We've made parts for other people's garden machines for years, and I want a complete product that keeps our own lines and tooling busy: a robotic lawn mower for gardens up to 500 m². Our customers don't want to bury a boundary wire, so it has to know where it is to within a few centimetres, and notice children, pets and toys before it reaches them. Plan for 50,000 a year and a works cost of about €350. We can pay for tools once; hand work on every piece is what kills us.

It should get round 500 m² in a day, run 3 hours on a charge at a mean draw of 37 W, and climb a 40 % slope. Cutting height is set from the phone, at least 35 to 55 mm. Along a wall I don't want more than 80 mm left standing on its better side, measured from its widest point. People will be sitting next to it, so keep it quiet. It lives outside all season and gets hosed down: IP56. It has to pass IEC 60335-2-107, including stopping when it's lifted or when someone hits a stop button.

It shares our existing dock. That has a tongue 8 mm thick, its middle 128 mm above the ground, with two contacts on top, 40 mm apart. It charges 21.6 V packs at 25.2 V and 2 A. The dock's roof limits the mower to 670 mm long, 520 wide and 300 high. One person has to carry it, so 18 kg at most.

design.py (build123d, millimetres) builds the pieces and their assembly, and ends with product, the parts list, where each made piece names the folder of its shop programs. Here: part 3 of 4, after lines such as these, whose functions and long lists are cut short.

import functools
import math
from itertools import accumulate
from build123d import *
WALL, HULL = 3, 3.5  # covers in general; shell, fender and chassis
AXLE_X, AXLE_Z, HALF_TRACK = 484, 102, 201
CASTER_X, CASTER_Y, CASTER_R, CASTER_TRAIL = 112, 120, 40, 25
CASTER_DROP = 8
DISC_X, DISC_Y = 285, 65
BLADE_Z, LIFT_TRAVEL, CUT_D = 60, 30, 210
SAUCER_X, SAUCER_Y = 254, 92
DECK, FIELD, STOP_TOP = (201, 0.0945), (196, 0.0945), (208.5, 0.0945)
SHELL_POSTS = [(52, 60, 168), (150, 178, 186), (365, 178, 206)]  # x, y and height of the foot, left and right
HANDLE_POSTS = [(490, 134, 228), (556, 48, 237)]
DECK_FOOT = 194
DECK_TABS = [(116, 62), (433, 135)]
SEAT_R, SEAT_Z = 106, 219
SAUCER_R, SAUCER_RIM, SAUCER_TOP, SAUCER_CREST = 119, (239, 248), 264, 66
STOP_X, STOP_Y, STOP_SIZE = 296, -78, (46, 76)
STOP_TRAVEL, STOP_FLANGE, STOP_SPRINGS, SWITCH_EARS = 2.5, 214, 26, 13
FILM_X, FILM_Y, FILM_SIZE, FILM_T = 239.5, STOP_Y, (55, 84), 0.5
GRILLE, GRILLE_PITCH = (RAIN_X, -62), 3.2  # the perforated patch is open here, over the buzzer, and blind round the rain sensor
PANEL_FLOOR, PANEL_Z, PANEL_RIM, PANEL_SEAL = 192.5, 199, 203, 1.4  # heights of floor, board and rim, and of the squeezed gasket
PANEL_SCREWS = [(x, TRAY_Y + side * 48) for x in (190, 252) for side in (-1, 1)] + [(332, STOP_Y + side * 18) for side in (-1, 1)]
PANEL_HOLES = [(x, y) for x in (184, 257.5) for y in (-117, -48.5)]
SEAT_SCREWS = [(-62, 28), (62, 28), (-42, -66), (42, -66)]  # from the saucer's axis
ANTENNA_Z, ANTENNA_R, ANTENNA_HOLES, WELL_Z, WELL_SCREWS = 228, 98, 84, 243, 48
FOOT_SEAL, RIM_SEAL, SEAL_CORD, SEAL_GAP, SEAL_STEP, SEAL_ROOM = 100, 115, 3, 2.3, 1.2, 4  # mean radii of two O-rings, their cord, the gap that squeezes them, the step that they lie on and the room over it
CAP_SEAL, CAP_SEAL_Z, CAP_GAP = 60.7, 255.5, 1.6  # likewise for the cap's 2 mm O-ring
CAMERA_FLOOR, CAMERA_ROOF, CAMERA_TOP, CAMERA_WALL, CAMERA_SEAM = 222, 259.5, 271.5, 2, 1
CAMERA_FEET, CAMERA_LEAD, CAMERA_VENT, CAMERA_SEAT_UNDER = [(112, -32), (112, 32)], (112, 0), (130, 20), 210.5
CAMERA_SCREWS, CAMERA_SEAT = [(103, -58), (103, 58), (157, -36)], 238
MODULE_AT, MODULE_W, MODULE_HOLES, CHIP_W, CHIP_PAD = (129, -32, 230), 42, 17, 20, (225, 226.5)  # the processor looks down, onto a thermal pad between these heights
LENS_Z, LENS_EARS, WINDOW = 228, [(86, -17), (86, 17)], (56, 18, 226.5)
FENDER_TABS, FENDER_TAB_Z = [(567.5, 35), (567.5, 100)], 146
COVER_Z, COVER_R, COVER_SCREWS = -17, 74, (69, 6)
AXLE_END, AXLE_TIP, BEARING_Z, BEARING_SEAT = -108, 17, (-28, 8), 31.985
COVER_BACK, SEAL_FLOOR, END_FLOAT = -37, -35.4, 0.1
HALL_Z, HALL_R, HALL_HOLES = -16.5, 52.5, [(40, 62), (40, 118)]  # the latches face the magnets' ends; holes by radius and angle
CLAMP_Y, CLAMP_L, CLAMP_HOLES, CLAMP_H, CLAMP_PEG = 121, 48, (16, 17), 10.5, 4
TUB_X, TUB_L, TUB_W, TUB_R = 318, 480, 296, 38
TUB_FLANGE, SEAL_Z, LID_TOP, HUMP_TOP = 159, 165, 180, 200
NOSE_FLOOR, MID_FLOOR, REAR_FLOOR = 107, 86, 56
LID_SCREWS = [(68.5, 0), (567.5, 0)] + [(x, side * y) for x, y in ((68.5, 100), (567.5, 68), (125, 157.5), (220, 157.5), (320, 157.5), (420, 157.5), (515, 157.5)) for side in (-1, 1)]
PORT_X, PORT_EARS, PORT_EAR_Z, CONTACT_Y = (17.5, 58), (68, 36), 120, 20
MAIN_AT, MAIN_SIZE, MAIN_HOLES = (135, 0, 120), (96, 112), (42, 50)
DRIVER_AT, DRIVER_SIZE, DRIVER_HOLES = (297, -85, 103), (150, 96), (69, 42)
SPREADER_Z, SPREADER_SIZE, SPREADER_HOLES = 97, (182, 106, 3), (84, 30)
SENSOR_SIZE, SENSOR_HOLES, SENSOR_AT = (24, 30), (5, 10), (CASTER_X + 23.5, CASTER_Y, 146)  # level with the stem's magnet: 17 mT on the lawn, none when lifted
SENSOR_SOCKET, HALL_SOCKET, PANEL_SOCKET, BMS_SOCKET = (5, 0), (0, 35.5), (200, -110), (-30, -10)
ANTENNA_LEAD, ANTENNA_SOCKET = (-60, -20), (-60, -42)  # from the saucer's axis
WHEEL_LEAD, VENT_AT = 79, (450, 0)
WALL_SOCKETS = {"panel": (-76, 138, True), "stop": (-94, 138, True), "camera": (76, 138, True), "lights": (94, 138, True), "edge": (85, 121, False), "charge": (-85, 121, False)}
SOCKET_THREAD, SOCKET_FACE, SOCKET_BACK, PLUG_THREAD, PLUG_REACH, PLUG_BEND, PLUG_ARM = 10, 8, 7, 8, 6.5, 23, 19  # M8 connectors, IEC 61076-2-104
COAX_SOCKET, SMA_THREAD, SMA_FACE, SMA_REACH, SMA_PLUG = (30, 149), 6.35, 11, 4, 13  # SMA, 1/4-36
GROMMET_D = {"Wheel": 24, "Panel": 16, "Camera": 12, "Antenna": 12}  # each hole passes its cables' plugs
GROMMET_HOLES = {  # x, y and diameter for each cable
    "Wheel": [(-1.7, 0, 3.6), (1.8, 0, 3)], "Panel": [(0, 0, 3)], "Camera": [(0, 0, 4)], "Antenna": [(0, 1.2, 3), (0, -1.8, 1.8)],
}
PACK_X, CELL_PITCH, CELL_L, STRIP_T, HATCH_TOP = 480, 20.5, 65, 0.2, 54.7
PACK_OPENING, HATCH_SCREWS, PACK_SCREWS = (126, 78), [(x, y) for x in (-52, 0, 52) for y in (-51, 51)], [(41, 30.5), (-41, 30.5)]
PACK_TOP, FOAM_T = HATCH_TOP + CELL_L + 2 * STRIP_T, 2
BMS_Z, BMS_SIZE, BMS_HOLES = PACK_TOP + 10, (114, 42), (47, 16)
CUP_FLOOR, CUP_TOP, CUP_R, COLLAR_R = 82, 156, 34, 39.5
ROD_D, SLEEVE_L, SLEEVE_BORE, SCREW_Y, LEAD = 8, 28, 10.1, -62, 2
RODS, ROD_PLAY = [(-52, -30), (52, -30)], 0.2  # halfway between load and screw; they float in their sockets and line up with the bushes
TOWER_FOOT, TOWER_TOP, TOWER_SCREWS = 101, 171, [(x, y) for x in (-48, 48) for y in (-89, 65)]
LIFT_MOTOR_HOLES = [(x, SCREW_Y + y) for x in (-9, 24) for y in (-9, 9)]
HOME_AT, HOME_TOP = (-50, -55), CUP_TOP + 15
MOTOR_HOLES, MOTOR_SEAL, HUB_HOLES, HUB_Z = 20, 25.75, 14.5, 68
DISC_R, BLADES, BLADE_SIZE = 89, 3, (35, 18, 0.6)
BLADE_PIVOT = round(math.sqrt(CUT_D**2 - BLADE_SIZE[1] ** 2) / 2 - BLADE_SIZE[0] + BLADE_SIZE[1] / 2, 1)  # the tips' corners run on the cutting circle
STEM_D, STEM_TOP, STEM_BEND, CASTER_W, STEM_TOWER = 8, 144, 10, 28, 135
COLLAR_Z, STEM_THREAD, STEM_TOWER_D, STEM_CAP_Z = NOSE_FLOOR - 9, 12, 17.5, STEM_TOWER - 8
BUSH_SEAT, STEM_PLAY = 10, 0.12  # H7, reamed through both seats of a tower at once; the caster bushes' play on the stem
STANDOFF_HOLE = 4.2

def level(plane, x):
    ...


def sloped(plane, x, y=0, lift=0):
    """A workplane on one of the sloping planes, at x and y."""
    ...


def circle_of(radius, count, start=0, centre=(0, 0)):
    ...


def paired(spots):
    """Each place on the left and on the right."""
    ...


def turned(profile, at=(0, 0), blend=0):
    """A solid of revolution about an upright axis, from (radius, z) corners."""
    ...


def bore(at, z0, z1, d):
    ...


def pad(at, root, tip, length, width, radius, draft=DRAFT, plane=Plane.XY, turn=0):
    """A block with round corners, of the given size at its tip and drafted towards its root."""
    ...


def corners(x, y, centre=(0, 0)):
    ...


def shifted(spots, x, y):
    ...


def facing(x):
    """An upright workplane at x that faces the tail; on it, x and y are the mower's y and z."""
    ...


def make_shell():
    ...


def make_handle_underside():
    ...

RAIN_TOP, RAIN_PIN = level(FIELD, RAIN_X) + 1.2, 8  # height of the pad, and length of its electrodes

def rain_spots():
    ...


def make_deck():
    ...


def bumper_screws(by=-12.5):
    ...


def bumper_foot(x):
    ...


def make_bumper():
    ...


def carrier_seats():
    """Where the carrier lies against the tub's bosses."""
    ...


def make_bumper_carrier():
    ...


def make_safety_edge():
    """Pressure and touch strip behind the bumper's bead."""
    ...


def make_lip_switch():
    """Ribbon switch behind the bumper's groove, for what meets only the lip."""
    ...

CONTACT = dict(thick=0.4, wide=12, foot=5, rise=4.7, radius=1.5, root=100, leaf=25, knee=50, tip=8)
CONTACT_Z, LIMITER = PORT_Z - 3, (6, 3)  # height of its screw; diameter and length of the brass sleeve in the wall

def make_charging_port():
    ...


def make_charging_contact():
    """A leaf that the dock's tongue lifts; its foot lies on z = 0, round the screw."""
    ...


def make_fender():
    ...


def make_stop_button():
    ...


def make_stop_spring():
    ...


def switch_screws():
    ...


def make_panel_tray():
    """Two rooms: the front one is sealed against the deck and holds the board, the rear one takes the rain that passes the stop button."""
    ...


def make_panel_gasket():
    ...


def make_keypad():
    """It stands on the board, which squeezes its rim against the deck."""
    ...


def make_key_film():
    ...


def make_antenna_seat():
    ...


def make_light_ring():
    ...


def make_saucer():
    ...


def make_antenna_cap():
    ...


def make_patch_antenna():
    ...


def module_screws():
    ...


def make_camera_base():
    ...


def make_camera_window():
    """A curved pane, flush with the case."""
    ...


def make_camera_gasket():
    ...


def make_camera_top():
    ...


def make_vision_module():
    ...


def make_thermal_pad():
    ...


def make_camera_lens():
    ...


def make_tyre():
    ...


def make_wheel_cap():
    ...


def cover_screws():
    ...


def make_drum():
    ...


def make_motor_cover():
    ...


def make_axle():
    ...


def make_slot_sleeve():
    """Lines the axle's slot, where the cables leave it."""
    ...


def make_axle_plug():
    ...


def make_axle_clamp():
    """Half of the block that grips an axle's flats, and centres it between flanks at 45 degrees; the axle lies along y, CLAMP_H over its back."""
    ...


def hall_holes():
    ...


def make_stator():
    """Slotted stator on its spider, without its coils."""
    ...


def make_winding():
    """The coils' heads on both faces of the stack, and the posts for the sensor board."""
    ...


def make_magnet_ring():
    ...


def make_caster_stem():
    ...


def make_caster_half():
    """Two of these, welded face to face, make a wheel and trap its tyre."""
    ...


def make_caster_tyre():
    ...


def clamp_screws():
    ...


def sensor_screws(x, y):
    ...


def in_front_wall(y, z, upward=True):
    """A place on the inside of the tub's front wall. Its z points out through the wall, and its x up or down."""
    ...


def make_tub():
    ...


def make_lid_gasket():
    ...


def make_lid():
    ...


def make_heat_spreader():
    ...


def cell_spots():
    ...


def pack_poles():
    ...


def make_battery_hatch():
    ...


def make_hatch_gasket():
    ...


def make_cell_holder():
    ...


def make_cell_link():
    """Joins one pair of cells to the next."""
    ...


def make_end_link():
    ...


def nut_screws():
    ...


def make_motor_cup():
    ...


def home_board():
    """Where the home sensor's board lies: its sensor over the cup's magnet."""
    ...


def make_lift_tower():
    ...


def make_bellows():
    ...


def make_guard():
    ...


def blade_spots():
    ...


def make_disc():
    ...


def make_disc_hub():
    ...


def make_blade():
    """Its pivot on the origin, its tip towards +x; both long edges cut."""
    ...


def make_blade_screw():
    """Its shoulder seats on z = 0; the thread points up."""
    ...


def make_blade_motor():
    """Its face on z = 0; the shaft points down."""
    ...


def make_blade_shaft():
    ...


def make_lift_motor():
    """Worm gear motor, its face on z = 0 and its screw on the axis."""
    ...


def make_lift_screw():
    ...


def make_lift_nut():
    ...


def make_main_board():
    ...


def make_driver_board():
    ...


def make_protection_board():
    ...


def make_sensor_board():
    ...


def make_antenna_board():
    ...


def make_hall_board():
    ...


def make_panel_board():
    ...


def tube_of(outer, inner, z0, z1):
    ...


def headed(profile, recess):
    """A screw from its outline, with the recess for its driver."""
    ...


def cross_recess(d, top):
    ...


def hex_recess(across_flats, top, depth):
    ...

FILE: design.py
def make_tapping_screw(d, length):
    return headed([(0, -length), (0.1 * d, -length), (d / 2, 0.8 * d - length), (d / 2, 0), (0.95 * d, 0), (0.95 * d, 0.48 * d), (0.63 * d, 0.83 * d), (0, 0.83 * d)], cross_recess(d, 0.83 * d))


def make_flange_screw(d, length):
    return headed([(0, -length), (0.1 * d, -length), (d / 2, 0.8 * d - length), (d / 2, 0), (5.5, 0), (5.5, 0.9), (3.3, 1.2), (2.4, 2.3), (0, 2.3)], cross_recess(d, 2.3))


def make_pan_screw(d, length):
    head, high = {3: (5.6, 2.4), 4: (8, 3.1)}[d]
    return headed([(0, -length), (0.39 * d, -length), (d / 2, 0.12 * d - length), (d / 2, 0), (head / 2, 0), (head / 2, 0.45 * high), (0.3 * head, high), (0, high)], cross_recess(d, high))


def make_cap_screw(d, length):
    head, key = {4: (7, 3), 5: (8.5, 4)}[d]
    return headed([(0, -length), (0.39 * d, -length), (d / 2, 0.12 * d - length), (d / 2, 0), (head / 2, 0), (head / 2, 0.9 * d), (head / 2 - 0.1 * d, d), (0, d)], hex_recess(key, d, 0.55 * d))


def make_nut():
    with BuildPart() as nut_:
        with BuildSketch():
            RegularPolygon(2.75, 6, major_radius=False)
            Circle(1.5, mode=Mode.SUBTRACT)
        extrude(amount=2.4)
        add(turned([(1.5, 2.4), (2.6, 2.4), (2.2, 4), (1.5, 4)]))
    return nut_.part


def make_ring_terminal():
    with BuildPart() as terminal:
        with BuildSketch():
            Circle(2.85)
            Rectangle(6, 2.8, align=(Align.MIN, Align.CENTER))
            Circle(1.6, mode=Mode.SUBTRACT)
        extrude(amount=0.75)
        with BuildSketch(facing(5)):
            with Locations((0, 1.65)):
                Circle(2.15)
                Circle(1, mode=Mode.SUBTRACT)
        extrude(amount=10)
    return terminal.part


def revolved(profile):
    with BuildPart() as part:
        add(turned(profile))
    return part.part


def make_bush(inside, outside):
    return revolved([(inside / 2, 1), (7.5, 1), (7.5, 0), (outside / 2, 0), (outside / 2, -8.2), (4.7, -9), (inside / 2, -9)])


def make_wall_socket(thread, face, cord, mouth=()):
    """Its flange lies on z = 0, with a groove for the O-ring; mouth: the corners of the hollow that takes the plug."""
    r, groove = thread / 2, 0.77 * cord
    return revolved([(0, -SOCKET_BACK), (r, -SOCKET_BACK), (r, -2.5), (r + 2.6, -2.5), (r + 2.6, 0), (r + 1.4 * cord, 0), (r + 1.4 * cord, -groove), (r, -groove), (r, face - 0.4), (r - 0.4, face), *(mouth or [(0, face)])])


def make_thin_nut(thread, across_flats):
    with BuildPart() as nut_:
        with BuildSketch():
            RegularPolygon(across_flats / 2, 6, major_radius=False)
            Circle(thread / 2, mode=Mode.SUBTRACT)
        extrude(amount=2.2)
    return nut_.part


def make_plug():
    """An angled plug; the front of its threaded ring lies on z = 0, and its lead leaves along x."""
    with BuildPart() as plug:
        add(turned([(0, 0), (3.6, 0), (PLUG_THREAD / 2, 0.4), (PLUG_THREAD / 2, PLUG_REACH), (5, PLUG_REACH), (5, 13), (4.2, 13), (4.2, 14), (4.8, 14), (4.8, PLUG_BEND + 3.5), (3.5, PLUG_BEND + 4.8), (0, PLUG_BEND + 4.8)]))
        add(Solid.make_cone(4.2, 3, PLUG_ARM, Plane((0, 0, PLUG_BEND), z_dir=(1, 0, 0))))
    return plug.part


def make_coax_plug():
    """Its nut's mouth lies on z = 0."""
    with BuildPart() as plug:
        with BuildSketch():
            RegularPolygon(4, 6, major_radius=False)
        extrude(amount=7.5)
        add(bore((0, 0), 7.5, SMA_PLUG, 3.6))
        add(bore((0, 0), 0, SMA_REACH, SMA_THREAD), mode=Mode.SUBTRACT)
    return plug.part


def make_grommet(holes, hole):
    with BuildPart() as grommet:
        add(turned([(0, 2), *((hole / 2 + r, z) for r, z in ((2, 2), (2, 0), (0, 0), (0, -3), (1.5, -3), (-0.2, -5), (-1.7, -5), (-1.7, -1))), (0, -1)]))
        add([bore((x, y), -2, 3, d) for x, y, d in holes], mode=Mode.SUBTRACT)
    return grommet.part


def make_stem_cap():
    r, high = STEM_TOWER_D / 2 - 0.25, 26
    return revolved([(r, 0), (r + 1.5, 0), (r + 1.5, high), (r, high + 1.5), (0, high + 1.5), (0, high), (r, high)])


def make_grille_membrane():
    with BuildPart() as membrane:
        add(pad((0, 0), 0, -0.3, 26, 36, 3, 0))
    return membrane.part


def make_vent(d):
    return revolved([(0, 0), (d / 2, 0), (d / 2, 0.5), (0, 0.5)])


def make_shaft_seal():
    return revolved([(7.5, 0), (13, 0), (13, 7), (11.5, 7), (11.5, 1.5), (9.5, 1.5), (9.5, 6), (7.5, 6)])

def make_o_ring(inside, cord):
    with BuildPart() as seal:
        Torus((inside + cord) / 2, cord / 2)
    return seal.part


def make_cell():
    return revolved([(0, 0), (8.8, 0), (9.2, 0.5), (9.2, 63.3), (8.8, 63.8), (3.3, 63.8), (3.3, CELL_L), (0, CELL_L)])


def make_rain_pin():
    return revolved([(0, 1), (1.2, 1), (2, 0.5), (2, 0), (1, 0), (1, -RAIN_PIN), (0, -RAIN_PIN)])


def make_rain_contact():
    """A spring pin on the panel board, drawn as the electrode's tip presses it in, by 1.5 of its 2.5 mm."""
    high = RAIN_TOP - RAIN_PIN - PANEL_Z - 1.6
    return revolved([(0, 0), (1.5, 0), (1.5, 0.5), (1.1, 0.5), (1.1, high - 1.8), (0.6, high - 1.8), (0.6, high - 0.8), (1.25, high - 0.8), (1.25, high), (0, high)])


def make_thrust_collar():
    with BuildPart() as collar:
        add(tube_of(16, STEM_D, 0, 8))
        add(Solid.make_cylinder(1.5, 20, Plane((0, -10, 4), z_dir=(0, 1, 0))), mode=Mode.SUBTRACT)
    return collar.part


def make_stop_switch():
    with BuildPart() as switch:
        add([pad((0, 0), 0, 8, 8, 18, 0.5, 0), pad((0, 0), 0, 1.6, 8, 2 * SWITCH_EARS + 6, 3, 0)])
        add([bore((0, 0), 2.6, 9, 3.1)] + [bore((0, y), -1, 2, 2.4) for y in (-SWITCH_EARS, SWITCH_EARS)], mode=Mode.SUBTRACT)
    return switch.part


def make_gap_pad():
    with BuildPart() as gap:
        add(pad((0, 0), 0, DRIVER_AT[2] - SPREADER_Z - SPREADER_SIZE[2], 116, 18, 1, 0))
    return gap.part


# Places

DOWN = Rot(180, 0, 0)
SIDES = {-1: "left", 1: "right"}


def up(spots, z):
    """Places for screws that are driven from above."""
    return [Pos(at[0], at[1], z) for at in spots]


def under(spots, z):
    return [place * DOWN for place in up(spots, z)]


def pack_links():
    """Five links in series, below and above in turn."""
    return [Pos(CELL_PITCH * i, 0, HATCH_TOP if i % 2 == 0 else PACK_TOP - STRIP_T) for i in range(-2, 3)]


def copies(name, count, first=1):
    return [f"{name}-{k}" for k in range(first, first + count)]


def cable(d, colour, *spots, bend=3.3):
    """A cable in straight runs, with a bend at each corner."""
    row, through = [Vector(*spot) for spot in spots], []
    ways = [(b - a).normalized() for a, b in zip(row, row[1:])]
    for spot, before, after in zip(row, ways[:1] + ways, ways + ways[-1:]):
        reach = bend * d * math.tan(math.radians(before.get_angle(after) / 2))
        through += [(spot - before * reach, before), (spot + after * reach, after)][reach < 0.01:]
    return {"d": d, "finish": f"{colour} rubber", "through": [["frame", [round(v, 2) for v in spot], [round(v, 3) for v in way]] for spot, way in through]}


def socket(board, at, rise=4):
    """The point in a socket where its cable ends."""
    return board[0] + at[0], board[1] + at[1], board[2] + rise


def arch(start, end, z, *over):
    """Corners of a cable that rises or falls to z, runs level, and goes straight into its other socket."""
    return [start, *((at[0], at[1], z) for at in (start, *over, end)), end]


def level_run(start, end, *over):
    """Corners of a cable that runs level from its start, and then straight up or down to its end."""
    return [start, *((at[0], at[1], start[2]) for at in (*over, end)), end]


def put(names, way, travel=40):
    return {"put": [names] if isinstance(names, str) else names, "from": list(way), "travel": travel}


def group(name, first, *steps):
    return {"group": name, "steps": [{"put": [first] if isinstance(first, str) else first}, *steps]}


if __name__ == "__main__":
    here = Location()
    wheels = [Pos(AXLE_X, side * HALF_TRACK, AXLE_Z) * Rot(0, 0, 90 + 90 * side) * Rot(90, 0, 0) for side in SIDES]
    stems = [Pos(CASTER_X, side * CASTER_Y) for side in SIDES]
    casters = [stem * Pos(-CASTER_TRAIL, 0, CASTER_R) * Rot(-90, 0, 0) for stem in stems]
    disc, saucer, pack = Pos(DISC_X, DISC_Y), Pos(SAUCER_X, SAUCER_Y), Pos(PACK_X, 0)
    blades = [disc * Rot(0, 0, 90 + 360 * k / BLADES) * Pos(BLADE_PIVOT, 0, BLADE_Z) for k in range(BLADES)]
    contacts = [Pos(PORT_X[1] - 2.5, side * CONTACT_Y, CONTACT_Z) * Rot(0, -90, 0) for side in SIDES]
    sensors = [Pos(SENSOR_AT[0], side * SENSOR_AT[1], SENSOR_AT[2]) for side in SIDES] + [disc * Pos(*home_board())]
    port_floor, roof, half_width = PORT_EAR_Z + 1.5, AXLE_Z + CLAMP_H, CASTER_W / 2
    rod_foot, outer_face, seated = MID_FLOOR + HULL, Pos(0, 0, HULL + 0.03), Pos(0, 0, SOCKET_FACE - PLUG_REACH)
    wall = {name: in_front_wall(*at) for name, at in WALL_SOCKETS.items()}
    signals, coax = [at for name, at in wall.items() if name != "charge"], in_front_wall(*COAX_SOCKET)

    screw = {size: make_tapping_screw(*size) for size in ((2.2, 6.5), (2.9, 6.5), (2.9, 8), (2.9, 9.5), (3.5, 10), (3.5, 13), (4.2, 13), (4.2, 16))}
    pan = {size: make_pan_screw(*size) for size in ((3, 6), (3, 8), (3, 10), (4, 8), (4, 10), (4, 12))}
    tyre, drum, cover, axle, clamp, wheel_cap = make_tyre(), make_drum(), make_motor_cover(), make_axle(), make_axle_clamp(), make_wheel_cap()
    stator, winding, magnets, hall, seal, o_ring = make_stator(), make_winding(), make_magnet_ring(), make_hall_board(), make_shaft_seal(), make_o_ring(122, 2)
    inner_ring, outer_ring, cover_screw, clamp_screw = tube_of(20.4, 15, 0, 9), tube_of(32, 20.5, 0, 9), make_cap_screw(4, 12), make_cap_screw(5, 30)
    stem, half, caster_tyre, collar, sensor = make_caster_stem(), make_caster_half(), make_caster_tyre(), make_thrust_collar(), make_sensor_board()
    caster_bush, guide_bush = make_bush(STEM_D + STEM_PLAY, BUSH_SEAT + 0.04), make_bush(ROD_D + 0.08, 10)
    pin, retainer, large_washer, ring_magnet = tube_of(3, 1.8, -8, 8), tube_of(15, STEM_D - 0.08, 0, 1.3), tube_of(12, 4.3, 0, 1), tube_of(15, 4.2, 0, 3)
    insert_4, insert_5, standoff = tube_of(5, 4, -6, 0), tube_of(6, 5, -8, 0), tube_of(STANDOFF_HOLE, 3, 0, 6)
    grommet = {name: make_grommet(holes, GROMMET_D[name]) for name, holes in GROMMET_HOLES.items()}
    flange_screw, terminal, small_washer, stem_cap, axle_plug, slot_sleeve = make_flange_screw(3.5, 13), make_ring_terminal(), tube_of(7, 3.2, 0, 0.5), make_stem_cap(), make_axle_plug(), make_slot_sleeve()
    rod, tie = revolved([(0, 0), (3.5, 0), (4, 0.5), (4, 77.5), (3.5, 78), (0, 78)]), tube_of(2 * COLLAR_R + 4.6, 2 * COLLAR_R + 2.6, 0, 4)
    blade, blade_screw, cell, link, end_link = make_blade(), make_blade_screw(), make_cell(), make_cell_link(), make_end_link()
    contact, limiter, nut, spring, rain_pin, rain_contact = make_charging_contact(), tube_of(LIMITER[0], 3.2, -LIMITER[1], 0), make_nut(), make_stop_spring(), make_rain_pin(), make_rain_contact()
    mouth = [(PLUG_THREAD / 2, SOCKET_FACE), (PLUG_THREAD / 2, SOCKET_FACE - PLUG_REACH), (0, SOCKET_FACE - PLUG_REACH)]
    wall_socket, socket_seal, socket_nut, plug = make_wall_socket(SOCKET_THREAD, SOCKET_FACE, 1.5, mouth), make_o_ring(SOCKET_THREAD, 1.5), make_thin_nut(SOCKET_THREAD, 13), make_plug()

    assembly = Compound(children=[
        here * make_tub(),  # Chassis tub-1
        here * make_lid(),  # Chassis lid-1
        Pos(TUB_X, 0) * make_lid_gasket(),  # Lid gasket-1
        *[at * screw[4.2, 16] for at in up(LID_SCREWS, SEAL_Z + WALL)],  # Lid screw
        *[Pos(AXLE_X, side * WHEEL_LEAD, roof + WALL) * Rot(0, 0, 90 + 90 * side) * grommet["Wheel"] for side in SIDES],  # Wheel grommet
        *[at * wall_socket for at in signals],  # Wall socket
        wall["charge"] * wall_socket,  # Charge socket-1
        *[at * Pos(0, 0, -0.58) * socket_seal for at in wall.values()],  # Socket O-ring
        *[at * outer_face * socket_nut for at in wall.values()],  # Socket nut
        *[at * seated * plug for at in signals],  # Lead plug
        wall["charge"] * seated * plug,  # Charge plug-1
        coax * make_wall_socket(SMA_THREAD, SMA_FACE, 1),  # Coax socket-1
        coax * Pos(0, 0, -0.38) * make_o_ring(6.5, 1),  # Coax O-ring-1
        coax * outer_face * make_thin_nut(SMA_THREAD, 8),  # Coax nut-1
        coax * Pos(0, 0, SMA_FACE - SMA_REACH) * make_coax_plug(),  # Coax plug-1
        Pos(*VENT_AT, LID_TOP) * make_vent(20),  # Vent-1
        here * make_shell(),  # Shell-1
        *[Pos(x, y, z - WALL) * DOWN * screw[4.2, 16] for x, y, z in paired(SHELL_POSTS)],  # Shell screw
        here * make_handle_underside(),  # Handle underside-1
        *[Pos(x, y, z - 2.5) * DOWN * screw[3.5, 13] for x, y, z in paired(HANDLE_POSTS)],  # Handle screw
        here * make_deck(),  # Deck-1
        *[at * screw[3.5, 13] for at in up(paired(DECK_TABS), DECK_FOOT + WALL)],  # Deck screw
        here * make_fender(),  # Fender-1
        *[at * screw[4.2, 13] for at in under(paired(FENDER_TABS), FENDER_TAB_Z - 3)],  # Fender screw
        here * make_bumper(),  # Bumper-1
        here * make_bumper_carrier(),  # Bumper carrier-1
        here * make_safety_edge(),  # Safety edge-1
        here * make_lip_switch(),  # Lip switch-1
        *[Pos(x, y, bumper_foot(x) - 0.2) * DOWN * flange_screw for x, y in bumper_screws()],  # Bumper screw
        *[Pos(x, y, z - 2.5) * DOWN * screw[4.2, 13] for x, y, z in carrier_seats()],  # Carrier screw
        here * make_charging_port(),  # Charging port-1
        *[at * screw[3.5, 13] for at in up(paired([PORT_EARS]), port_floor)],  # Port screw
        *[at * contact for at in contacts],  # Charging contact
        *[at * Pos(0, 0, CONTACT["thick"]) * pan[3, 10] for at in contacts],  # Contact screw
        *[at * limiter for at in contacts],  # Contact sleeve
        *[at * Pos(0, 0, -LIMITER[1]) * Rot(0, 180, 0) * terminal for at in contacts],  # Ring terminal
        *[at * Pos(0, 0, -LIMITER[1] - 0.75) * DOWN * small_washer for at in contacts],  # Contact washer
        *[at * Pos(0, 0, -LIMITER[1] - 1.25) * DOWN * nut for at in contacts],  # Contact nut
        here * make_stop_button(),  # Stop button-1
        *[at * spring for at in up([(STOP_X, STOP_Y + side * STOP_SPRINGS) for side in SIDES], PANEL_FLOOR)],  # Stop spring
        Pos(STOP_X, STOP_Y, PANEL_Z) * make_stop_switch(),  # Stop switch-1
        Pos(STOP_X, STOP_Y, PANEL_Z) * tube_of(3, 0, 5.6, STOP_FLANGE - 2 - PANEL_Z),  # Stop plunger-1
        *[at * screw[2.2, 6.5] for at in up(switch_screws(), PANEL_Z + 1.6)],  # Switch screw
        here * make_panel_tray(),  # Panel tray-1
        here * make_panel_gasket(),  # Panel gasket-1
        Pos(*PANEL_SOCKET, PANEL_FLOOR) * grommet["Panel"],  # Panel grommet-1
        *[at * screw[3.5, 10] for at in under(PANEL_SCREWS, PANEL_RIM - 2.5)],  # Tray screw
        Pos(0, 0, PANEL_Z) * make_panel_board(),  # Panel board-1
        *[at * screw[2.9, 8] for at in up(PANEL_HOLES, PANEL_Z + 1.6)],  # Panel screw
        here * make_keypad(),  # Keypad-1
        sloped(FIELD, FILM_X, FILM_Y).location * Pos(0, 0, -FILM_T) * make_key_film(),  # Key film-1
        *[at * rain_pin for at in up(rain_spots(), RAIN_TOP)],  # Rain electrode
        *[at * rain_contact for at in up(rain_spots(), PANEL_Z + 1.6)],  # Rain contact
        Pos(*GRILLE, level(FIELD, GRILLE[0]) - WALL) * sloped((0, FIELD[1]), 0).location * make_grille_membrane(),  # Grille membrane-1
        saucer * make_antenna_seat(),  # Antenna seat-1
        saucer * Pos(*ANTENNA_LEAD, SEAT_Z) * grommet["Antenna"],  # Antenna grommet-1
        *[saucer * at * screw[3.5, 13] for at in up(SEAT_SCREWS, SEAT_Z)],  # Seat screw
        saucer * Pos(0, 0, ANTENNA_Z) * make_antenna_board(),  # Antenna board-1
        *[saucer * at * screw[2.9, 9.5] for at in up(circle_of(ANTENNA_HOLES, 4, 45), ANTENNA_Z + 1.6)],  # Antenna screw
        saucer * Pos(0, 0, ANTENNA_Z + 1.6) * make_patch_antenna(),  # Patch antenna-1
        saucer * make_light_ring(),  # Light ring-1
        saucer * Pos(0, 0, SEAT_Z + SEAL_STEP + SEAL_ROOM / 2) * make_o_ring(2 * FOOT_SEAL - SEAL_CORD, SEAL_CORD),  # Foot O-ring-1
        saucer * Pos(0, 0, SAUCER_RIM[0] + SEAL_STEP + SEAL_ROOM / 2) * make_o_ring(2 * RIM_SEAL - SEAL_CORD, SEAL_CORD),  # Rim O-ring-1
        saucer * Pos(0, 0, CAP_SEAL_Z + 1.2) * make_o_ring(119, 2),  # Cap O-ring-1
        saucer * make_saucer(),  # Saucer-1
        *[saucer * at * screw[3.5, 13] for at in up(circle_of(WELL_SCREWS, 3, 15), WELL_Z + 2.5)],  # Saucer screw
        saucer * make_antenna_cap(),  # Antenna cap-1
        here * make_camera_base(),  # Camera base-1
        here * make_camera_top(),  # Camera top-1
        here * make_camera_gasket(),  # Camera gasket-1
        Pos(*CAMERA_LEAD, CAMERA_FLOOR + WALL) * grommet["Camera"],  # Camera grommet-1
        Pos(*CAMERA_VENT, CAMERA_FLOOR + CAMERA_WALL) * make_vent(10),  # Camera vent-1
        here * make_camera_window(),  # Camera window-1
        here * make_camera_lens(),  # Camera lens-1
        here * make_vision_module(),  # Vision module-1
        here * make_thermal_pad(),  # Thermal pad-1
        *[at * screw[2.9, 9.5] for at in up(LENS_EARS, LENS_Z + 4)],  # Lens screw
        *[at * screw[2.9, 6.5] for at in up(module_screws(), MODULE_AT[2] + 1.6)],  # Module screw
        *[at * screw[2.9, 9.5] for at in under(CAMERA_SCREWS, CAMERA_SEAT - 2)],  # Camera case screw
        *[at * screw[3.5, 13] for at in under(CAMERA_FEET, CAMERA_SEAT_UNDER)],  # Camera screw
        *[w * tyre for w in wheels],  # Tyre
        *[w * drum for w in wheels],  # Rotor drum
        *[w * magnets for w in wheels],  # Magnet ring
        *[w * cover for w in wheels],  # Motor cover
        *[w * Pos(0, 0, COVER_Z - 0.55) * o_ring for w in wheels],  # Cover O-ring
        *[w * at * cover_screw for w in wheels for at in under(cover_screws(), -21)],  # Cover screw
        *[w * Pos(0, 0, SEAL_FLOOR) * seal for w in wheels],  # Axle seal
        *[w * Pos(0, 0, z) * outer_ring for w in wheels for z in BEARING_Z],  # Bearing outer ring
        *[w * Pos(0, 0, z) * inner_ring for w in wheels for z in BEARING_Z],  # Bearing inner ring
        *[w * axle for w in wheels],  # Axle
        *[w * Pos(0, 0, AXLE_END) * axle_plug for w in wheels],  # Axle plug
        *[w * slot_sleeve for w in wheels],  # Slot sleeve
        *[w * stator for w in wheels],  # Stator
        *[w * winding for w in wheels],  # Stator winding
        *[w * Pos(0, 0, HALL_Z - 1.6) * hall for w in wheels],  # Hall board
        *[w * at * screw[2.2, 6.5] for w in wheels for at in under(hall_holes(), HALL_Z - 1.6)],  # Hall screw
        *[w * wheel_cap for w in wheels],  # Wheel cap
        *[at * clamp for at in under(paired([(AXLE_X, CLAMP_Y)]), roof) + up(paired([(AXLE_X, CLAMP_Y)]), AXLE_Z - CLAMP_H)],  # Axle clamp
        *[at * insert_5 for at in under(clamp_screws(), roof)],  # Clamp insert
        *[at * clamp_screw for at in under(clamp_screws(), AXLE_Z - CLAMP_H)],  # Clamp screw
        *[s * stem for s in stems],  # Caster stem
        *[s * at * caster_bush for s in stems for at in (Pos(0, 0, NOSE_FLOOR) * DOWN, Pos(0, 0, STEM_TOWER))],  # Caster bush
        *[s * Pos(0, 0, COLLAR_Z) * collar for s in stems],  # Thrust collar
        *[s * Pos(0, 0, COLLAR_Z + 4) * Rot(90, 0, 0) * pin for s in stems],  # Collar pin
        *[s * Pos(0, 0, STEM_TOP) * large_washer for s in stems],  # Stem washer
        *[s * Pos(0, 0, STEM_TOP + 1) * ring_magnet for s in stems],  # Stem magnet
        *[s * Pos(0, 0, STEM_TOP + 4) * pan[4, 12] for s in stems],  # Stem screw
        *[s * Pos(0, 0, STEM_CAP_Z) * stem_cap for s in stems],  # Stem cap
        *[c * turn * half for c in casters for turn in (here, DOWN)],  # Caster wheel half
        *[c * caster_tyre for c in casters],  # Caster tyre
        *[c * Pos(0, 0, -half_width - 1.5) * retainer for c in casters],  # Caster retainer
        *[c * Pos(0, 0, half_width + 0.4) * large_washer for c in casters],  # Caster end washer
        *[c * Pos(0, 0, half_width + 1.4) * pan[4, 10] for c in casters],  # Caster screw
        *[at * sensor for at in sensors],  # Sensor board
        *[s * at * screw[2.9, 8] for s in sensors for at in up(sensor_screws(0, 0), 1.6)],  # Sensor screw
        disc * make_motor_cup(),  # Motor cup-1
        *[disc * at * guide_bush for x, y in RODS for at in (Pos(x, y, CUP_TOP - SLEEVE_L) * DOWN, Pos(x, y, CUP_TOP))],  # Guide bush
        *[disc * at * rod for at in up(RODS, rod_foot)],  # Guide rod
        disc * Pos(*HOME_AT, HOME_TOP - 3) * tube_of(6, 0, 0, 3),  # Home magnet-1
        disc * make_bellows(),  # Bellows-1
        *[disc * Pos(0, 0, z) * tie for z in (MID_FLOOR + 7, CUP_TOP - WALL - 4)],  # Bellows tie
        disc * make_lift_tower(),  # Lift tower-1
        *[disc * at * screw[4.2, 13] for at in up(TOWER_SCREWS, TOWER_FOOT + WALL)],  # Tower screw
        disc * Pos(0, SCREW_Y, TOWER_TOP) * make_lift_motor(),  # Lift motor-1
        disc * Pos(0, SCREW_Y, TOWER_TOP) * make_lift_screw(),  # Lead screw-1
        disc * Pos(0, SCREW_Y, CUP_TOP) * make_lift_nut(),  # Lead nut-1
        *[disc * at * pan[3, 8] for at in under(LIFT_MOTOR_HOLES, TOWER_TOP - WALL)],  # Lift motor screw
        *[disc * at * screw[2.9, 9.5] for at in up(nut_screws(), CUP_TOP + 3.5)],  # Nut screw
        disc * Pos(0, 0, CUP_FLOOR + WALL) * make_blade_motor(),  # Blade motor-1
        disc * Pos(0, 0, CUP_FLOOR + WALL - 0.55) * make_o_ring(50, 1.5),  # Motor O-ring-1
        disc * Pos(0, 0, CUP_FLOOR + WALL) * make_blade_shaft(),  # Blade motor shaft-1
        *[disc * at * pan[4, 10] for at in under(circle_of(MOTOR_HOLES, 3), CUP_FLOOR)],  # Blade motor screw
        disc * make_guard(),  # Cutter guard-1
        *[disc * at * pan[4, 12] for at in under(circle_of(MOTOR_HOLES, 3, 60), CUP_FLOOR - 2.5)],  # Guard screw
        disc * Pos(0, 0, HUB_Z) * make_disc_hub(),  # Disc hub-1
        disc * Pos(0, 0, HUB_Z - 1) * large_washer,  # Hub washer-1
        disc * Pos(0, 0, HUB_Z - 1) * DOWN * pan[4, 10],  # Hub screw-1
        disc * make_disc(),  # Cutting disc-1
        *[disc * at * pan[4, 8] for at in under(circle_of(HUB_HOLES, 4, 45), HUB_Z - WALL)],  # Disc screw
        *[b * Pos(0, 0, 1) * DOWN * insert_4 for b in blades],  # Blade insert
        *[b * blade for b in blades],  # Blade
        *[b * Pos(0, 0, 1) * blade_screw for b in blades],  # Blade screw
        Pos(*MAIN_AT) * make_main_board(),  # Main board-1
        *[at * screw[2.9, 9.5] for at in up(corners(*MAIN_HOLES, MAIN_AT), MAIN_AT[2] + 1.6)],  # Main board screw
        Pos(*DRIVER_AT[:2], SPREADER_Z) * make_heat_spreader(),  # Heat spreader-1
        *[at * standoff for at in up(corners(*DRIVER_HOLES, DRIVER_AT), SPREADER_Z)],  # Standoff
        *[at * screw[3.5, 10] for at in up(corners(*SPREADER_HOLES, DRIVER_AT), SPREADER_Z + SPREADER_SIZE[2])],  # Spreader screw
        Pos(DRIVER_AT[0] + 2, DRIVER_AT[1] + 20, SPREADER_Z + SPREADER_SIZE[2]) * make_gap_pad(),  # Gap pad-1
        Pos(*DRIVER_AT) * make_driver_board(),  # Driver board-1
        *[at * pan[3, 6] for at in up(corners(*DRIVER_HOLES, DRIVER_AT), DRIVER_AT[2] + 1.6)],  # Driver board screw
        pack * make_battery_hatch(),  # Battery hatch-1
        pack * Pos(0, 0, HATCH_TOP) * make_hatch_gasket(),  # Hatch gasket-1
        *[pack * at * screw[3.5, 13] for at in under(HATCH_SCREWS, HATCH_TOP - WALL)],  # Hatch screw
        *[pack * (Pos(x, y, HATCH_TOP + STRIP_T) if k // 2 % 2 == 0 else Pos(x, y, PACK_TOP - STRIP_T) * DOWN) * cell for k, (x, y) in enumerate(cell_spots())],  # Cell
        *[pack * at * link for at in pack_links()],  # Cell link
        *[pack * at * end_link for at in up(pack_poles(), PACK_TOP - STRIP_T)],  # End link
        pack * make_cell_holder(),  # Cell holder-1
        *[pack * at * screw[3.5, 13] for at in up(paired(PACK_SCREWS), HATCH_TOP + 14.5)],  # Holder screw
        pack * Pos(0, 0, BMS_Z) * make_protection_board(),  # Protection board-1
        *[pack * at * screw[2.9, 8] for at in up(corners(*BMS_HOLES), BMS_Z + 1.6)],  # Protection board screw
    ])

    GREY, DARK, BLACK, ORANGE = "#535355 plastic", "#2c2f33 plastic", "#161616 plastic", "#ee4f18 plastic"
    MADE = {
        "Chassis tub": ("PP-GF30", BLACK), "Chassis lid": ("PC-ABS", DARK), "Lid gasket": ("silicone", "grey rubber"), "Shell": ("ASA", GREY), "Handle underside": ("ASA", DARK),
        "Deck": ("ASA", DARK), "Fender": ("ASA", GREY), "Bumper": ("TPU", ORANGE), "Bumper carrier": ("PC-ABS", DARK), "Charging port": ("PC-ABS", BLACK),
        "Charging contact": ("phosphor bronze", "nickel"), "Stop button": ("ASA", "#e8352b plastic"), "Stop spring": ("stainless steel 304", "stainless steel"), "Panel tray": ("PC-ABS", BLACK),
        "Keypad": ("silicone", "grey rubber"), "Key film": ("PC", "clear"), "Antenna seat": ("PC-ABS", BLACK), "Light ring": ("PC", "#e5592f plastic"), "Saucer": ("ASA", GREY),
        "Antenna cap": ("PC", DARK), "Camera base": ("aluminium A380", "#535355 paint"), "Camera top": ("ASA", GREY), "Camera window": ("PC", "clear"),
        "Tyre": ("rubber NR", "#3e3e40 rubber"), "Rotor drum": ("aluminium A380", "aluminium"), "Motor cover": ("aluminium A380", "aluminium"), "Axle": ("stainless steel 303", "stainless steel"),
        "Axle clamp": ("aluminium A380", "aluminium"), "Wheel cap": ("ASA", BLACK), "Caster stem": ("stainless steel 304", "stainless steel"), "Caster wheel half": ("PA6", BLACK),
        "Caster tyre": ("TPU", BLACK), "Motor cup": ("PA6-GF30", BLACK), "Bellows": ("rubber EPDM", "black rubber"), "Lift tower": ("PA6-GF30", BLACK), "Cutter guard": ("PP", BLACK),
        "Disc hub": ("sintered stainless steel", "stainless steel"), "Cutting disc": ("PA6-GF30", BLACK), "Blade": ("stainless steel 420", "stainless steel"), "Blade screw": ("stainless steel 304", "stainless steel"),
        "Heat spreader": ("aluminium 5052-H32", "aluminium"), "Battery hatch": ("PC-ABS V0", BLACK), "Hatch gasket": ("foam", "black rubber"), "Cell holder": ("PC-ABS V0", BLACK),
        "Cell link": ("steel DC01", "nickel"), "End link": ("steel DC01", "nickel"),
        **{f"{name} board": ("FR4", "green plastic") for name in ("Main", "Driver", "Protection", "Panel", "Antenna", "Hall", "Sensor")},
    }
    # The M3 to M5 screws in wheels, casters, clamps, lift and cutter, and the blade screws, have a locking patch (DIN 267-28) that their names leave out
    STAINLESS = {
        "TAPPING 2.2x6.5": ["Switch screw", "Hall screw"], "TAPPING 2.9x6.5": ["Module screw"], "TAPPING 2.9x8": ["Panel screw", "Sensor screw", "Protection board screw"],
        "TAPPING 2.9x9.5": ["Antenna screw", "Lens screw", "Camera case screw", "Nut screw", "Main board screw"], "TAPPING 3.5x10": ["Tray screw", "Spreader screw"],
        "TAPPING 3.5x13": ["Handle screw", "Deck screw", "Port screw", "Seat screw", "Saucer screw", "Hatch screw", "Holder screw", "Camera screw"],
        "TAPPING 4.2x13": ["Fender screw", "Carrier screw", "Tower screw"], "TAPPING 4.2x16": ["Lid screw", "Shell screw"],
        "ISO7045 M3x6": ["Driver board screw"], "ISO7045 M3x8": ["Lift motor screw"], "ISO7045 M3x10": ["Contact screw"], "ISO7045 M4x8": ["Disc screw"], "ISO7045 M4x10": ["Caster screw", "Blade motor screw", "Hub screw"],
        "ISO7045 M4x12": ["Stem screw", "Guard screw"], "ISO4762 M4x12": ["Cover screw"], "ISO4762 M5x30": ["Clamp screw"], "ISO10511 M3": ["Contact nut"], "ISO7089 M3": ["Contact washer"],
    }
    STANDARD = {"Cover O-ring": "ORING 122x2", "Motor O-ring": "ORING 50x1.5", "Foot O-ring": "ORING 197x3", "Rim O-ring": "ORING 227x3", "Cap O-ring": "ORING 119x2",
                "Socket O-ring": "ORING 10x1.5", "Coax O-ring": "ORING 6.5x1", "Clamp insert": "INSERT M5x8", "Blade insert": "INSERT M4x6", "Home magnet": "MAGNET 6x3", "Standoff": "STANDOFF M3x6"}

    def unit(name, material, finish, grams, **more):
        return {"bought": name, "material": material, "finish": finish, "grams": grams, **more}

    def thread(d, pitch, start, end, male=False):
        return {"male": male, "d": d, "pitch": pitch, "from": list(start), "to": list(end)}

    HUB_MOTOR = "frameless outer-rotor motor 120 x 22, 27 slots, 30 magnets, 24 V, 5 N m at 4.2 A, 9 N m peak"
    BLADE_MOTOR = "brushless motor 57 x 58, 24 V 80 W, 2800 rpm, Hall sensors, two sealed bearings and a lip seal"
    LIFT_MOTOR = "worm gear motor 24 V 3 W, 100 rpm, with encoder, Tr8x2 lead screw and nut"
    SWITCH = "sealed plunger switch IP67 with a potted lead, two break contacts, gold plated, 30 V 0.1 A, opens at 1.2 of 3 mm travel"
    BEARING = "deep groove ball bearing 6002-2RS, 15 x 32 x 9"
    WASHER = unit("large washer ISO 7093 M4, stainless", "stainless steel 304", "stainless steel", 0.8)
    SOCKET_THREADS = [thread(SOCKET_THREAD, 0.75, (0, 0, 0), (0, 0, SOCKET_FACE), True), thread(PLUG_THREAD, 1, (0, 0, SOCKET_FACE), (0, 0, SOCKET_FACE - PLUG_REACH))]
    SMA_PITCH = round(25.4 / 36, 3)
    UNITS = {
        "Stator": unit(HUB_MOTOR, "electrical steel", "steel", 900), "Stator winding": unit(HUB_MOTOR, "copper", "copper", 300), "Magnet ring": unit(HUB_MOTOR, "steel", "nickel", 325),
        "Blade motor": unit(BLADE_MOTOR, "aluminium", "black paint", 580, threads=[thread(4, 0.7, (*at, 0), (*at, 8)) for at in circle_of(MOTOR_HOLES, 6)]),
        "Blade motor shaft": unit(BLADE_MOTOR, "stainless steel 420", "steel", 25, threads=[thread(4, 0.7, (0, 0, -16.5), (0, 0, -5.5))]),
        "Lift motor": unit(LIFT_MOTOR, "zinc", "zinc steel", 150, threads=[thread(3, 0.5, (x, y - SCREW_Y, 0), (x, y - SCREW_Y, 6)) for x, y in LIFT_MOTOR_HOLES]),
        "Lead screw": unit(LIFT_MOTOR, "stainless steel 304", "steel", 28, threads=[thread(8, LEAD, (0, 0, -2), (0, 0, -60), True)]),
        "Lead nut": unit(LIFT_MOTOR, "brass", "brass", 14, threads=[thread(8, LEAD, (0, 0, 3.5), (0, 0, -11.5))]),
        "Bearing outer ring": unit(BEARING, "bearing steel 100Cr6", "steel", 20), "Bearing inner ring": unit(BEARING, "bearing steel 100Cr6", "steel", 10),
        "Stop switch": unit(SWITCH, "PBT", "black plastic", 2), "Stop plunger": unit(SWITCH, "acetal", "red plastic", 0.1),
        "Caster bush": unit("flanged plain bush 8 x 10 x 10, flange 15, acetal, for an H7 seat", "acetal (POM)", "dark grey plastic", 0.6),
        "Guide bush": unit("flanged plain bush 8 x 10 x 10, flange 15, plastic", "filled pa6 with solid lubricant", "dark grey plastic", 0.55),
        "Stem washer": WASHER, "Caster end washer": WASHER, "Hub washer": WASHER,
        **{name: unit(f"M8 panel socket for rear mounting, {poles} poles, 4 A, IP67, with a potted lead", "brass", "nickel", 9, threads=SOCKET_THREADS) for name, poles in (("Wall socket", 4), ("Charge socket", 3))},
        **{name: unit(f"angled M8 plug with a turning ring, {poles} poles, 4 A, IP67, overmoulded on its lead", "brass", "black plastic", 8, threads=[thread(PLUG_THREAD, 1, (0, 0, 0), (0, 0, PLUG_REACH), True)])
           for name, poles in (("Lead plug", 4), ("Charge plug", 3))},
        "Socket nut": unit("thin nut M10 x 0.75, 13 across flats", "brass", "nickel", 1.3, threads=[thread(SOCKET_THREAD, 0.75, (0, 0, 0), (0, 0, 2.2))]),
        "Coax socket": unit("SMA bulkhead socket, IP67, with a U.FL lead", "brass", "gold", 6, threads=[thread(SMA_THREAD, SMA_PITCH, (0, 0, 0), (0, 0, SMA_FACE), True)]),
        "Coax nut": unit("thin nut 1/4-36, 8 across flats", "brass", "gold", 0.4, threads=[thread(SMA_THREAD, SMA_PITCH, (0, 0, 0), (0, 0, 2.2))]),
        "Coax plug": unit("sealed SMA plug, on the antenna's lead", "brass", "gold", 3, threads=[thread(SMA_THREAD, SMA_PITCH, (0, 0, 0), (0, 0, SMA_REACH))]),
        "Cell": unit("lithium-ion cell 18650, 3.6 V 3.5 Ah, 10 A", "steel DC01", "#3d7fb5 plastic", 49),

        "Axle seal": unit("rotary shaft seal 15 x 26 x 7, type A, nbr", "rubber NBR", "black rubber", 5),
        **{f"{name} grommet": unit(f"push-in split sealing grommet for a {GROMMET_D[name]} mm hole and a 3 mm panel, for cables of " + " and ".join(str(d) for _, _, d in holes), "rubber EPDM", "black rubber",
                                   3 if name == "Wheel" else 0.9, flexible=True) for name, holes in GROMMET_HOLES.items()},
        "Axle plug": unit("ribbed sealing plug for a 9 mm bore, for cables of 3.6 and 3", "rubber EPDM", "black rubber", 0.5),
        "Slot sleeve": unit("silicone sleeving 11 x 0.4, cut to 5", "silicone", "white rubber", 0.1),
        "Stem cap": unit("rubber end cap 17 x 26", "rubber EPDM", "black rubber", 3),
        "Camera gasket": unit("closed-cell polyurethane foam gasket 1.7 x 1.35, dispensed in place", "foam", "black rubber", 0.4),
        "Panel gasket": unit("closed-cell polyurethane foam gasket 2.4 x 2, dispensed in place", "foam", "black rubber", 0.5),
        "Grille membrane": unit("acoustic membrane 26 x 36 on a self-adhesive PET carrier, IP67", "PET", "black plastic", 0.2),
        "Contact sleeve": unit("knurled compression limiter 6 x 3.2 x 3, tinned brass", "brass", "tin", 0.5),
        "Ring terminal": unit("crimp ring terminal M3, red, 0.5-1.5 mm2", "copper, tinned", "tin", 0.5),
        "Bumper screw": unit("washer-head screw for plastics 3.5 x 13, head 11, blackened stainless", "stainless steel 304", "blackened steel", 1.6, threads=[thread(3.5, -1.6, (0, 0, 0), (0, 0, -13), True)]),
        "Caster retainer": unit("push-on retaining washer for an 8 shaft, stainless", "stainless spring steel 301", "stainless steel", 0.6),
        **{name: unit(f"membrane vent {d} on a self-adhesive PET carrier, IP67", "PET", "white plastic", d / 100) for name, d in (("Vent", 20), ("Camera vent", 10))},
        "Thrust collar": unit("shaft collar DIN 705 B 8, stainless", "stainless steel 304", "stainless steel", 9),
        "Collar pin": unit("slotted spring pin ISO 8752 3 x 16, stainless", "stainless spring steel 301", "stainless steel", 0.6),
        "Stem magnet": unit("ring magnet 15 x 4.2 x 3, NdFeB", "NdFeB", "nickel", 3.7),
        "Guide rod": unit("hardened and ground shaft 8 h6 x 78, stainless", "stainless steel 420", "steel", 31),
        "Bellows tie": unit("cable tie 4 x 300, low head", "PA6", "black plastic", 1.2, flexible=True),
        "Gap pad": unit("self-adhesive thermal gap pad 116 x 18 x 3, 3 W/mK", "silicone", "grey rubber", 16),
        "Thermal pad": unit("self-adhesive thermal gap pad 20 x 20 x 1.5, 5 W/mK", "silicone", "grey rubber", 1.8),
        "Safety edge": unit("self-adhesive pressure-sensitive edge with capacitive electrode, 11 x 7.5, closes at 20 N, three leads", "rubber EPDM", "black rubber", 40),
        "Lip switch": unit("self-adhesive ribbon switch 12 x 3, closes at 5 N, two leads", "PVC", "black rubber", 14),
        "Rain contact": unit("spring contact pin, 2.5 mm travel, 0.8 N, gold plated", "brass", "gold", 0.15),
        "Rain electrode": unit("round-head grooved pin 2 x 8, stainless", "stainless steel 316", "stainless steel", 0.3),
        "Patch antenna": unit("active stacked dual-band GNSS patch antenna 50 x 50 x 10 with filter and 28 dB amplifier, 3.3 V 15 mA, self-adhesive, with its coax", "ceramic", "white plastic", 90),
        "Camera lens": unit("camera head with M12 lens, 140 degrees, 3.3 V 0.3 W", "glass", "black plastic", 12),
        "Vision module": unit("vision processor module 42 x 42, 5 V 5 W", "FR4", "green plastic", 16),
    }
    pieces = {name: {"folder": name.lower().replace(" ", "_"), "material": material, "finish": finish} for name, (material, finish) in MADE.items()}
    pieces |= {name: {"bought": size, "material": "stainless steel 304", "finish": "stainless steel"} for size, names in STAINLESS.items() for name in names}
    pieces |= {name: {"bought": size} for name, size in STANDARD.items()} | UNITS
    pieces["Charging contact"]["flexible"] = True

    ABOVE, BELOW, AHEAD, ASTERN = (0, 0, 1), (0, 0, -1), (-1, 0, 0), (1, 0, 0)
    bodies, joints, joins, stops, drives, wheel_steps, caster_steps = {"frame": []}, [], [], [], [], [], []
    for k, (side, name) in enumerate(SIDES.items(), 1):
        out, back, first = (0, side, 0), (0, -side, 0), 2 * k - 1
        halves, inner, outer = copies("Caster wheel half", 2, first), copies("Bearing inner ring", 2, first), copies("Bearing outer ring", 2, first)
        bodies[f"{name} wheel"] = [f"{piece}-{k}" for piece in ("Tyre", "Rotor drum", "Magnet ring", "Motor cover", "Cover O-ring", "Axle seal", "Wheel cap")] + copies("Cover screw", 6, 6 * k - 5) + outer
        bodies[f"{name} stem"] = [f"{piece}-{k}" for piece in ("Caster stem", "Thrust collar", "Collar pin", "Stem washer", "Stem magnet", "Stem screw", "Caster retainer", "Caster end washer", "Caster screw")]
        bodies[f"{name} caster"] = halves + [f"Caster tyre-{k}"]
        joints += [
            {"name": f"{name} drive", "type": "hinge", "on": "frame", "moves": f"{name} wheel", "at": [AXLE_X, side * HALF_TRACK, AXLE_Z], "axis": [0, -1, 0]},
            {"name": f"{name} swivel", "type": "turn-slide", "on": "frame", "moves": f"{name} stem", "at": [CASTER_X, side * CASTER_Y, NOSE_FLOOR], "axis": [0, 0, 1], "range": {"slide": [-CASTER_DROP, 0], "turn": [-180, 180]}, "lifted": True},
            {"name": f"{name} caster", "type": "hinge", "on": f"{name} stem", "moves": f"{name} caster", "at": [CASTER_X - CASTER_TRAIL, side * CASTER_Y, CASTER_R], "axis": [0, -1, 0]},
        ]
        stops += [{"joint": f"{name} swivel.slide", "at": 0, "between": [f"Thrust collar-{k}", f"Caster bush-{first}"]}, {"joint": f"{name} swivel.slide", "at": -CASTER_DROP, "between": [f"Stem washer-{k}", f"Caster bush-{first + 1}"]}]
        drives.append({"joint": f"{name} drive", "by": [f"Stator-{k}", f"Magnet ring-{k}"], "rated": 5, "peak": 9, "speed": 225, "brake": False})
        # The tyres are stretched on, and the spring pin and the retainer spring into their grip
        # The magnet ring is bonded with retaining compound, the slot's sleeve with silicone sealant; the caster's halves are welded ultrasonically
        joins += [[f"{a}-{k}", f"{b}-{k}", how] for a, b, how in (("Tyre", "Rotor drum", "press"), ("Magnet ring", "Rotor drum", "glue"), ("Wheel cap", "Rotor drum", "snap"), ("Axle seal", "Motor cover", "press"),
                                                                  ("Stator", "Axle", "press"), ("Axle plug", "Axle", "press"), ("Slot sleeve", "Axle", "glue"),
                                                                  ("Collar pin", "Caster stem", "press"), ("Collar pin", "Thrust collar", "press"), ("Caster retainer", "Caster stem", "press"))]
        joins += [[outer[0], f"Motor cover-{k}", "press"], [outer[1], f"Rotor drum-{k}", "press"], [*halves, "weld"], [f"Caster tyre-{k}", halves[0], "press"]]
        wheel_steps += [
            group(f"{name} stator", f"Axle-{k}", put(f"Slot sleeve-{k}", ABOVE), put(f"Axle plug-{k}", back), put([f"Stator-{k}", f"Stator winding-{k}"], out), put(f"Hall board-{k}", back), put(copies("Hall screw", 2, first), back)),
            group(f"{name} cover", f"Motor cover-{k}", put(f"Axle seal-{k}", out), put([inner[0], outer[0]], out), put(f"Cover O-ring-{k}", out)),
            group(f"{name} motor", f"Rotor drum-{k}", put([inner[1], outer[1]], back, 50), put(f"Magnet ring-{k}", back, 50), put(f"@{name} stator", back, 60), put(f"@{name} cover", back, 110),
                  put(copies("Cover screw", 6, 6 * k - 5), back), put(f"Tyre-{k}", out, 60)),
            put(f"Axle clamp-{k}", BELOW, 70), put(f"@{name} motor", BELOW, 170), put(f"Axle clamp-{k + 2}", BELOW, 60), put(copies("Clamp screw", 4, 4 * k - 3), BELOW, 70),
        ]
        caster_steps += [
            group(f"{name} caster wheel", halves[0], put(f"Caster tyre-{k}", (0, -1, 0)), put(halves[1], (0, -1, 0))),
            group(f"{name} caster", f"Caster stem-{k}", put(f"Thrust collar-{k}", ABOVE, 60), put(f"Collar pin-{k}", (0, 1, 0)), put(f"Caster retainer-{k}", (0, 1, 0)), put(f"@{name} caster wheel", (0, 1, 0)),
                  put(f"Caster end washer-{k}", (0, 1, 0)), put(f"Caster screw-{k}", (0, 1, 0))),
            put(f"@{name} caster", BELOW, 100), *(put(f"{piece}-{k}", ABOVE) for piece in ("Stem washer", "Stem magnet", "Stem screw", "Stem cap")),
        ]
    bodies["carriage"] = ["Motor cup-1", "Home magnet-1", "Bellows tie-2", "Lead nut-1", "Blade motor-1", "Motor O-ring-1", "Cutter guard-1", *copies("Guide bush", 4), *copies("Nut screw", 2), *copies("Blade motor screw", 3), *copies("Guard screw", 3)]
    bodies["disc"] = ["Blade motor shaft-1", "Disc hub-1", "Hub washer-1", "Hub screw-1", "Cutting disc-1", *copies("Disc screw", 4), *copies("Blade insert", BLADES), *copies("Blade screw", BLADES)]
    bodies |= {"lead screw": ["Lead screw-1"], "stop button": ["Stop button-1"], "stop plunger": ["Stop plunger-1"]} | {f"blade {k + 1}": [f"Blade-{k + 1}"] for k in range(BLADES)}
    joints += [
        {"name": "cutting height", "type": "slide", "on": "frame", "moves": "carriage", "at": [DISC_X, DISC_Y, CUP_TOP], "axis": [0, 0, 1], "range": [-LIFT_TRAVEL, 0]},
        {"name": "lead screw", "type": "hinge", "on": "frame", "moves": "lead screw", "at": [DISC_X, DISC_Y + SCREW_Y, TOWER_TOP], "axis": [0, 0, 1]},
        {"name": "cutting disc", "type": "hinge", "on": "carriage", "moves": "disc", "at": [DISC_X, DISC_Y, CUP_FLOOR], "axis": [0, 0, 1]},
        *({"name": f"blade {k}", "type": "hinge", "on": "disc", "moves": f"blade {k}", "at": [x, y, BLADE_Z], "axis": [0, 0, 1], "slack": True} for k, (x, y) in enumerate(shifted(blade_spots(), DISC_X, DISC_Y), 1)),
        *({"name": name, "type": "slide", "on": "frame", "moves": name, "at": [STOP_X, STOP_Y, z], "axis": [0, 0, 1], "range": [-STOP_TRAVEL, 0]} for name, z in (("stop button", STOP_FLANGE), ("stop plunger", PANEL_Z + 7))),
    ]
    stops += [
        {"joint": "cutting height", "at": 0, "between": ["Guide bush-2", "Lift tower-1"]}, {"joint": "cutting height", "at": -LIFT_TRAVEL, "between": ["Guide bush-1", "Chassis tub-1"]},
        {"joint": "stop button", "at": 0, "between": ["Stop button-1", "Deck-1"]}, {"joint": "stop button", "at": -STOP_TRAVEL, "between": ["Stop button-1", "Panel tray-1"]},
    ]
    drives += [  # the lift's worm and screw lock themselves
        {"joint": "cutting height", "by": ["Lift motor-1", "Lead screw-1"], "rated": 50, "peak": 120, "speed": 3.3, "brake": False},
        {"joint": "cutting disc", "by": ["Blade motor-1", "Blade motor shaft-1"], "rated": 0.27, "peak": 0.6, "speed": 16800, "brake": False},
    ]
    # The knurled inserts and sleeves are set hot, the standoffs are clinched, and the stem caps and the bellows' cuffs are stretched on
    # Each caster bush is also captive between its tower and the stem's collar or washer. Each tie squeezes a cuff onto its collar, but names only one of the two
    # The rain electrodes are set in sealant
    for names, host, how in (
        (copies("Clamp insert", 8) + copies("Caster bush", 4) + copies("Stem cap", 2), "Chassis tub-1", "press"), (["Vent-1"], "Chassis lid-1", "glue"),
        (["Camera gasket-1", "Camera vent-1", "Thermal pad-1"], "Camera base-1", "glue"), (["Grille membrane-1"], "Deck-1", "glue"), (["Panel gasket-1"], "Panel tray-1", "glue"),
        (["Camera grommet-1"], "Camera base-1", "snap"), (["Antenna grommet-1"], "Antenna seat-1", "snap"), (["Panel grommet-1"], "Panel tray-1", "snap"),
        (copies("Wheel grommet", 2), "Chassis tub-1", "snap"), (copies("Contact sleeve", 2), "Charging port-1", "press"), (["Bellows tie-2"], "Motor cup-1", "tie"),
        (copies("Guide bush", 4) + ["Home magnet-1"], "Motor cup-1", "glue"), (copies("Blade insert", BLADES), "Cutting disc-1", "press"), (copies("Standoff", 4), "Heat spreader-1", "press"),
        (copies("Rain electrode", 2), "Deck-1", "press"), (["Key film-1"], "Deck-1", "glue"), (["Safety edge-1", "Lip switch-1"], "Bumper carrier-1", "glue"), (["Camera window-1"], "Camera base-1", "glue"),
        (["Antenna cap-1"], "Saucer-1", "snap"), (["Patch antenna-1"], "Antenna board-1", "glue"), (copies("Rain contact", 2), "Panel board-1", "solder"), (["Bellows tie-1"], "Bellows-1", "tie"),
        (["Chassis tub-1", "Motor cup-1"], "Bellows-1", "press"), (["Gap pad-1"], "Heat spreader-1", "glue"),
        *((copies("Cell", 4, 2 * k - 1), f"Cell link-{k}", "weld") for k in range(1, 6)), (copies("Cell", 2), "End link-1", "weld"), (copies("Cell", 2, 11), "End link-2", "weld"),
    ):
        joins += [[name, host, how] for name in names]

    OUT, IN = ([round(way * v, 4) for v in coax.z_axis.direction] for way in (1, -1))  # through the tub's front wall
    plugged = [[round(19.5 * v, 2) for v in OUT], [0, 0, 90]]  # down in front of the tub's flange, then into the socket
    order = [
        {"put": ["Chassis tub-1"]}, put(copies("Wheel grommet", 2), ABOVE, 70), put(copies("Clamp insert", 8), BELOW, 70), put(["Caster bush-1", "Caster bush-3"], BELOW), put(["Caster bush-2", "Caster bush-4"], ABOVE),
        *caster_steps, put(copies("Sensor board", 2), ABOVE), put(copies("Sensor screw", 4), ABOVE), put(copies("Guide rod", 2), ABOVE, 90),
        group("carriage", "Motor cup-1", put(["Guide bush-1", "Guide bush-3"], BELOW), put(["Guide bush-2", "Guide bush-4", "Home magnet-1"], ABOVE), put("Lead nut-1", ABOVE), put(copies("Nut screw", 2), ABOVE),
              put("Motor O-ring-1", ABOVE, 110), put(["Blade motor-1", "Blade motor shaft-1"], ABOVE, 110), put(copies("Blade motor screw", 3), BELOW), put("Bellows-1", BELOW, 100), {"put": ["Bellows tie-2"], "in_place": "tied"}),
        put("@carriage", ABOVE, 120), {"put": ["Bellows tie-1"], "in_place": "tied"},
        group("lift", "Lift tower-1", put(["Lift motor-1", "Lead screw-1"], ABOVE, 80), put(copies("Lift motor screw", 4), BELOW, 80), put("Sensor board-3", ABOVE), put(copies("Sensor screw", 2, 5), ABOVE)),
        put("@lift", ABOVE, 90),  # the lead screw is run into its nut as the tower comes down
        put(copies("Tower screw", 4), ABOVE, 90), *wheel_steps,
        group("driver", "Heat spreader-1", put(copies("Standoff", 4), BELOW), put("Gap pad-1", ABOVE), put("Driver board-1", ABOVE), put(copies("Driver board screw", 4), ABOVE)),
        put("@driver", ABOVE, 80), put(copies("Spreader screw", 4), ABOVE, 80), put("Main board-1", ABOVE, 60), put(copies("Main board screw", 4), ABOVE, 60),
        put(copies("Socket O-ring", len(wall)) + ["Coax O-ring-1"], IN, 10), put(copies("Wall socket", len(signals)) + ["Charge socket-1", "Coax socket-1"], IN, 14), put(copies("Socket nut", len(wall)) + ["Coax nut-1"], OUT, 12),
        group("cells", ["Cell link-1", "Cell link-3", "Cell link-5"], put(copies("Cell", 12), ABOVE), put(["Cell link-2", "Cell link-4", *copies("End link", 2)], ABOVE)),
        group("battery", "Battery hatch-1", put("Hatch gasket-1", ABOVE), put("@cells", ABOVE), put("Cell holder-1", ABOVE, 70), put(copies("Holder screw", 4), ABOVE, 80), put("Protection board-1", ABOVE),
              put(copies("Protection board screw", 4), ABOVE)),
        put("@battery", BELOW, 100), put(copies("Hatch screw", 6), BELOW),
        # All leads in the tub, the wall sockets' too, are plugged in from above before the lid goes on
        put("Lid gasket-1", ABOVE), group("lid", "Chassis lid-1", put("Vent-1", ABOVE)), put("@lid", ABOVE, 50), put(copies("Lid screw", len(LID_SCREWS)), ABOVE),
        group("panel board", "Panel board-1", put(copies("Rain contact", 2), ABOVE)),
        group("panel", "Panel tray-1", {"put": ["Panel gasket-1"], "in_place": "poured"}, put("Panel grommet-1", ABOVE), put("@panel board", ABOVE), put(copies("Panel screw", 4), ABOVE),
              put(["Stop switch-1", "Stop plunger-1"], ABOVE), put(copies("Switch screw", 2), ABOVE), put(["Keypad-1", *copies("Stop spring", 2)], ABOVE), put("Stop button-1", ABOVE)),
        group("deck", "Deck-1", put(["Key film-1", *copies("Rain electrode", 2)], ABOVE), put("Grille membrane-1", BELOW), put("@panel", BELOW, 60), put(copies("Tray screw", len(PANEL_SCREWS)), BELOW)),
        put("@deck", ABOVE, 50), put(copies("Deck screw", 4), ABOVE, 60), put("Fender-1", ASTERN, 130), put(copies("Fender screw", 4), BELOW, 110),
        group("camera", "Camera base-1", {"put": ["Camera gasket-1"], "in_place": "poured"}, put(["Camera grommet-1", "Camera vent-1", "Thermal pad-1"], ABOVE), put("Camera window-1", AHEAD),
              put("Camera lens-1", ABOVE), put(copies("Lens screw", 2), ABOVE), put("Vision module-1", ABOVE), put(copies("Module screw", 4), ABOVE),
              put("Camera top-1", ABOVE), put(copies("Camera case screw", 3), BELOW)),
        group("shell", "Shell-1", put("Handle underside-1", BELOW), put(copies("Handle screw", 4), BELOW), put("@camera", ABOVE, 60), put(copies("Camera screw", 2), BELOW)),
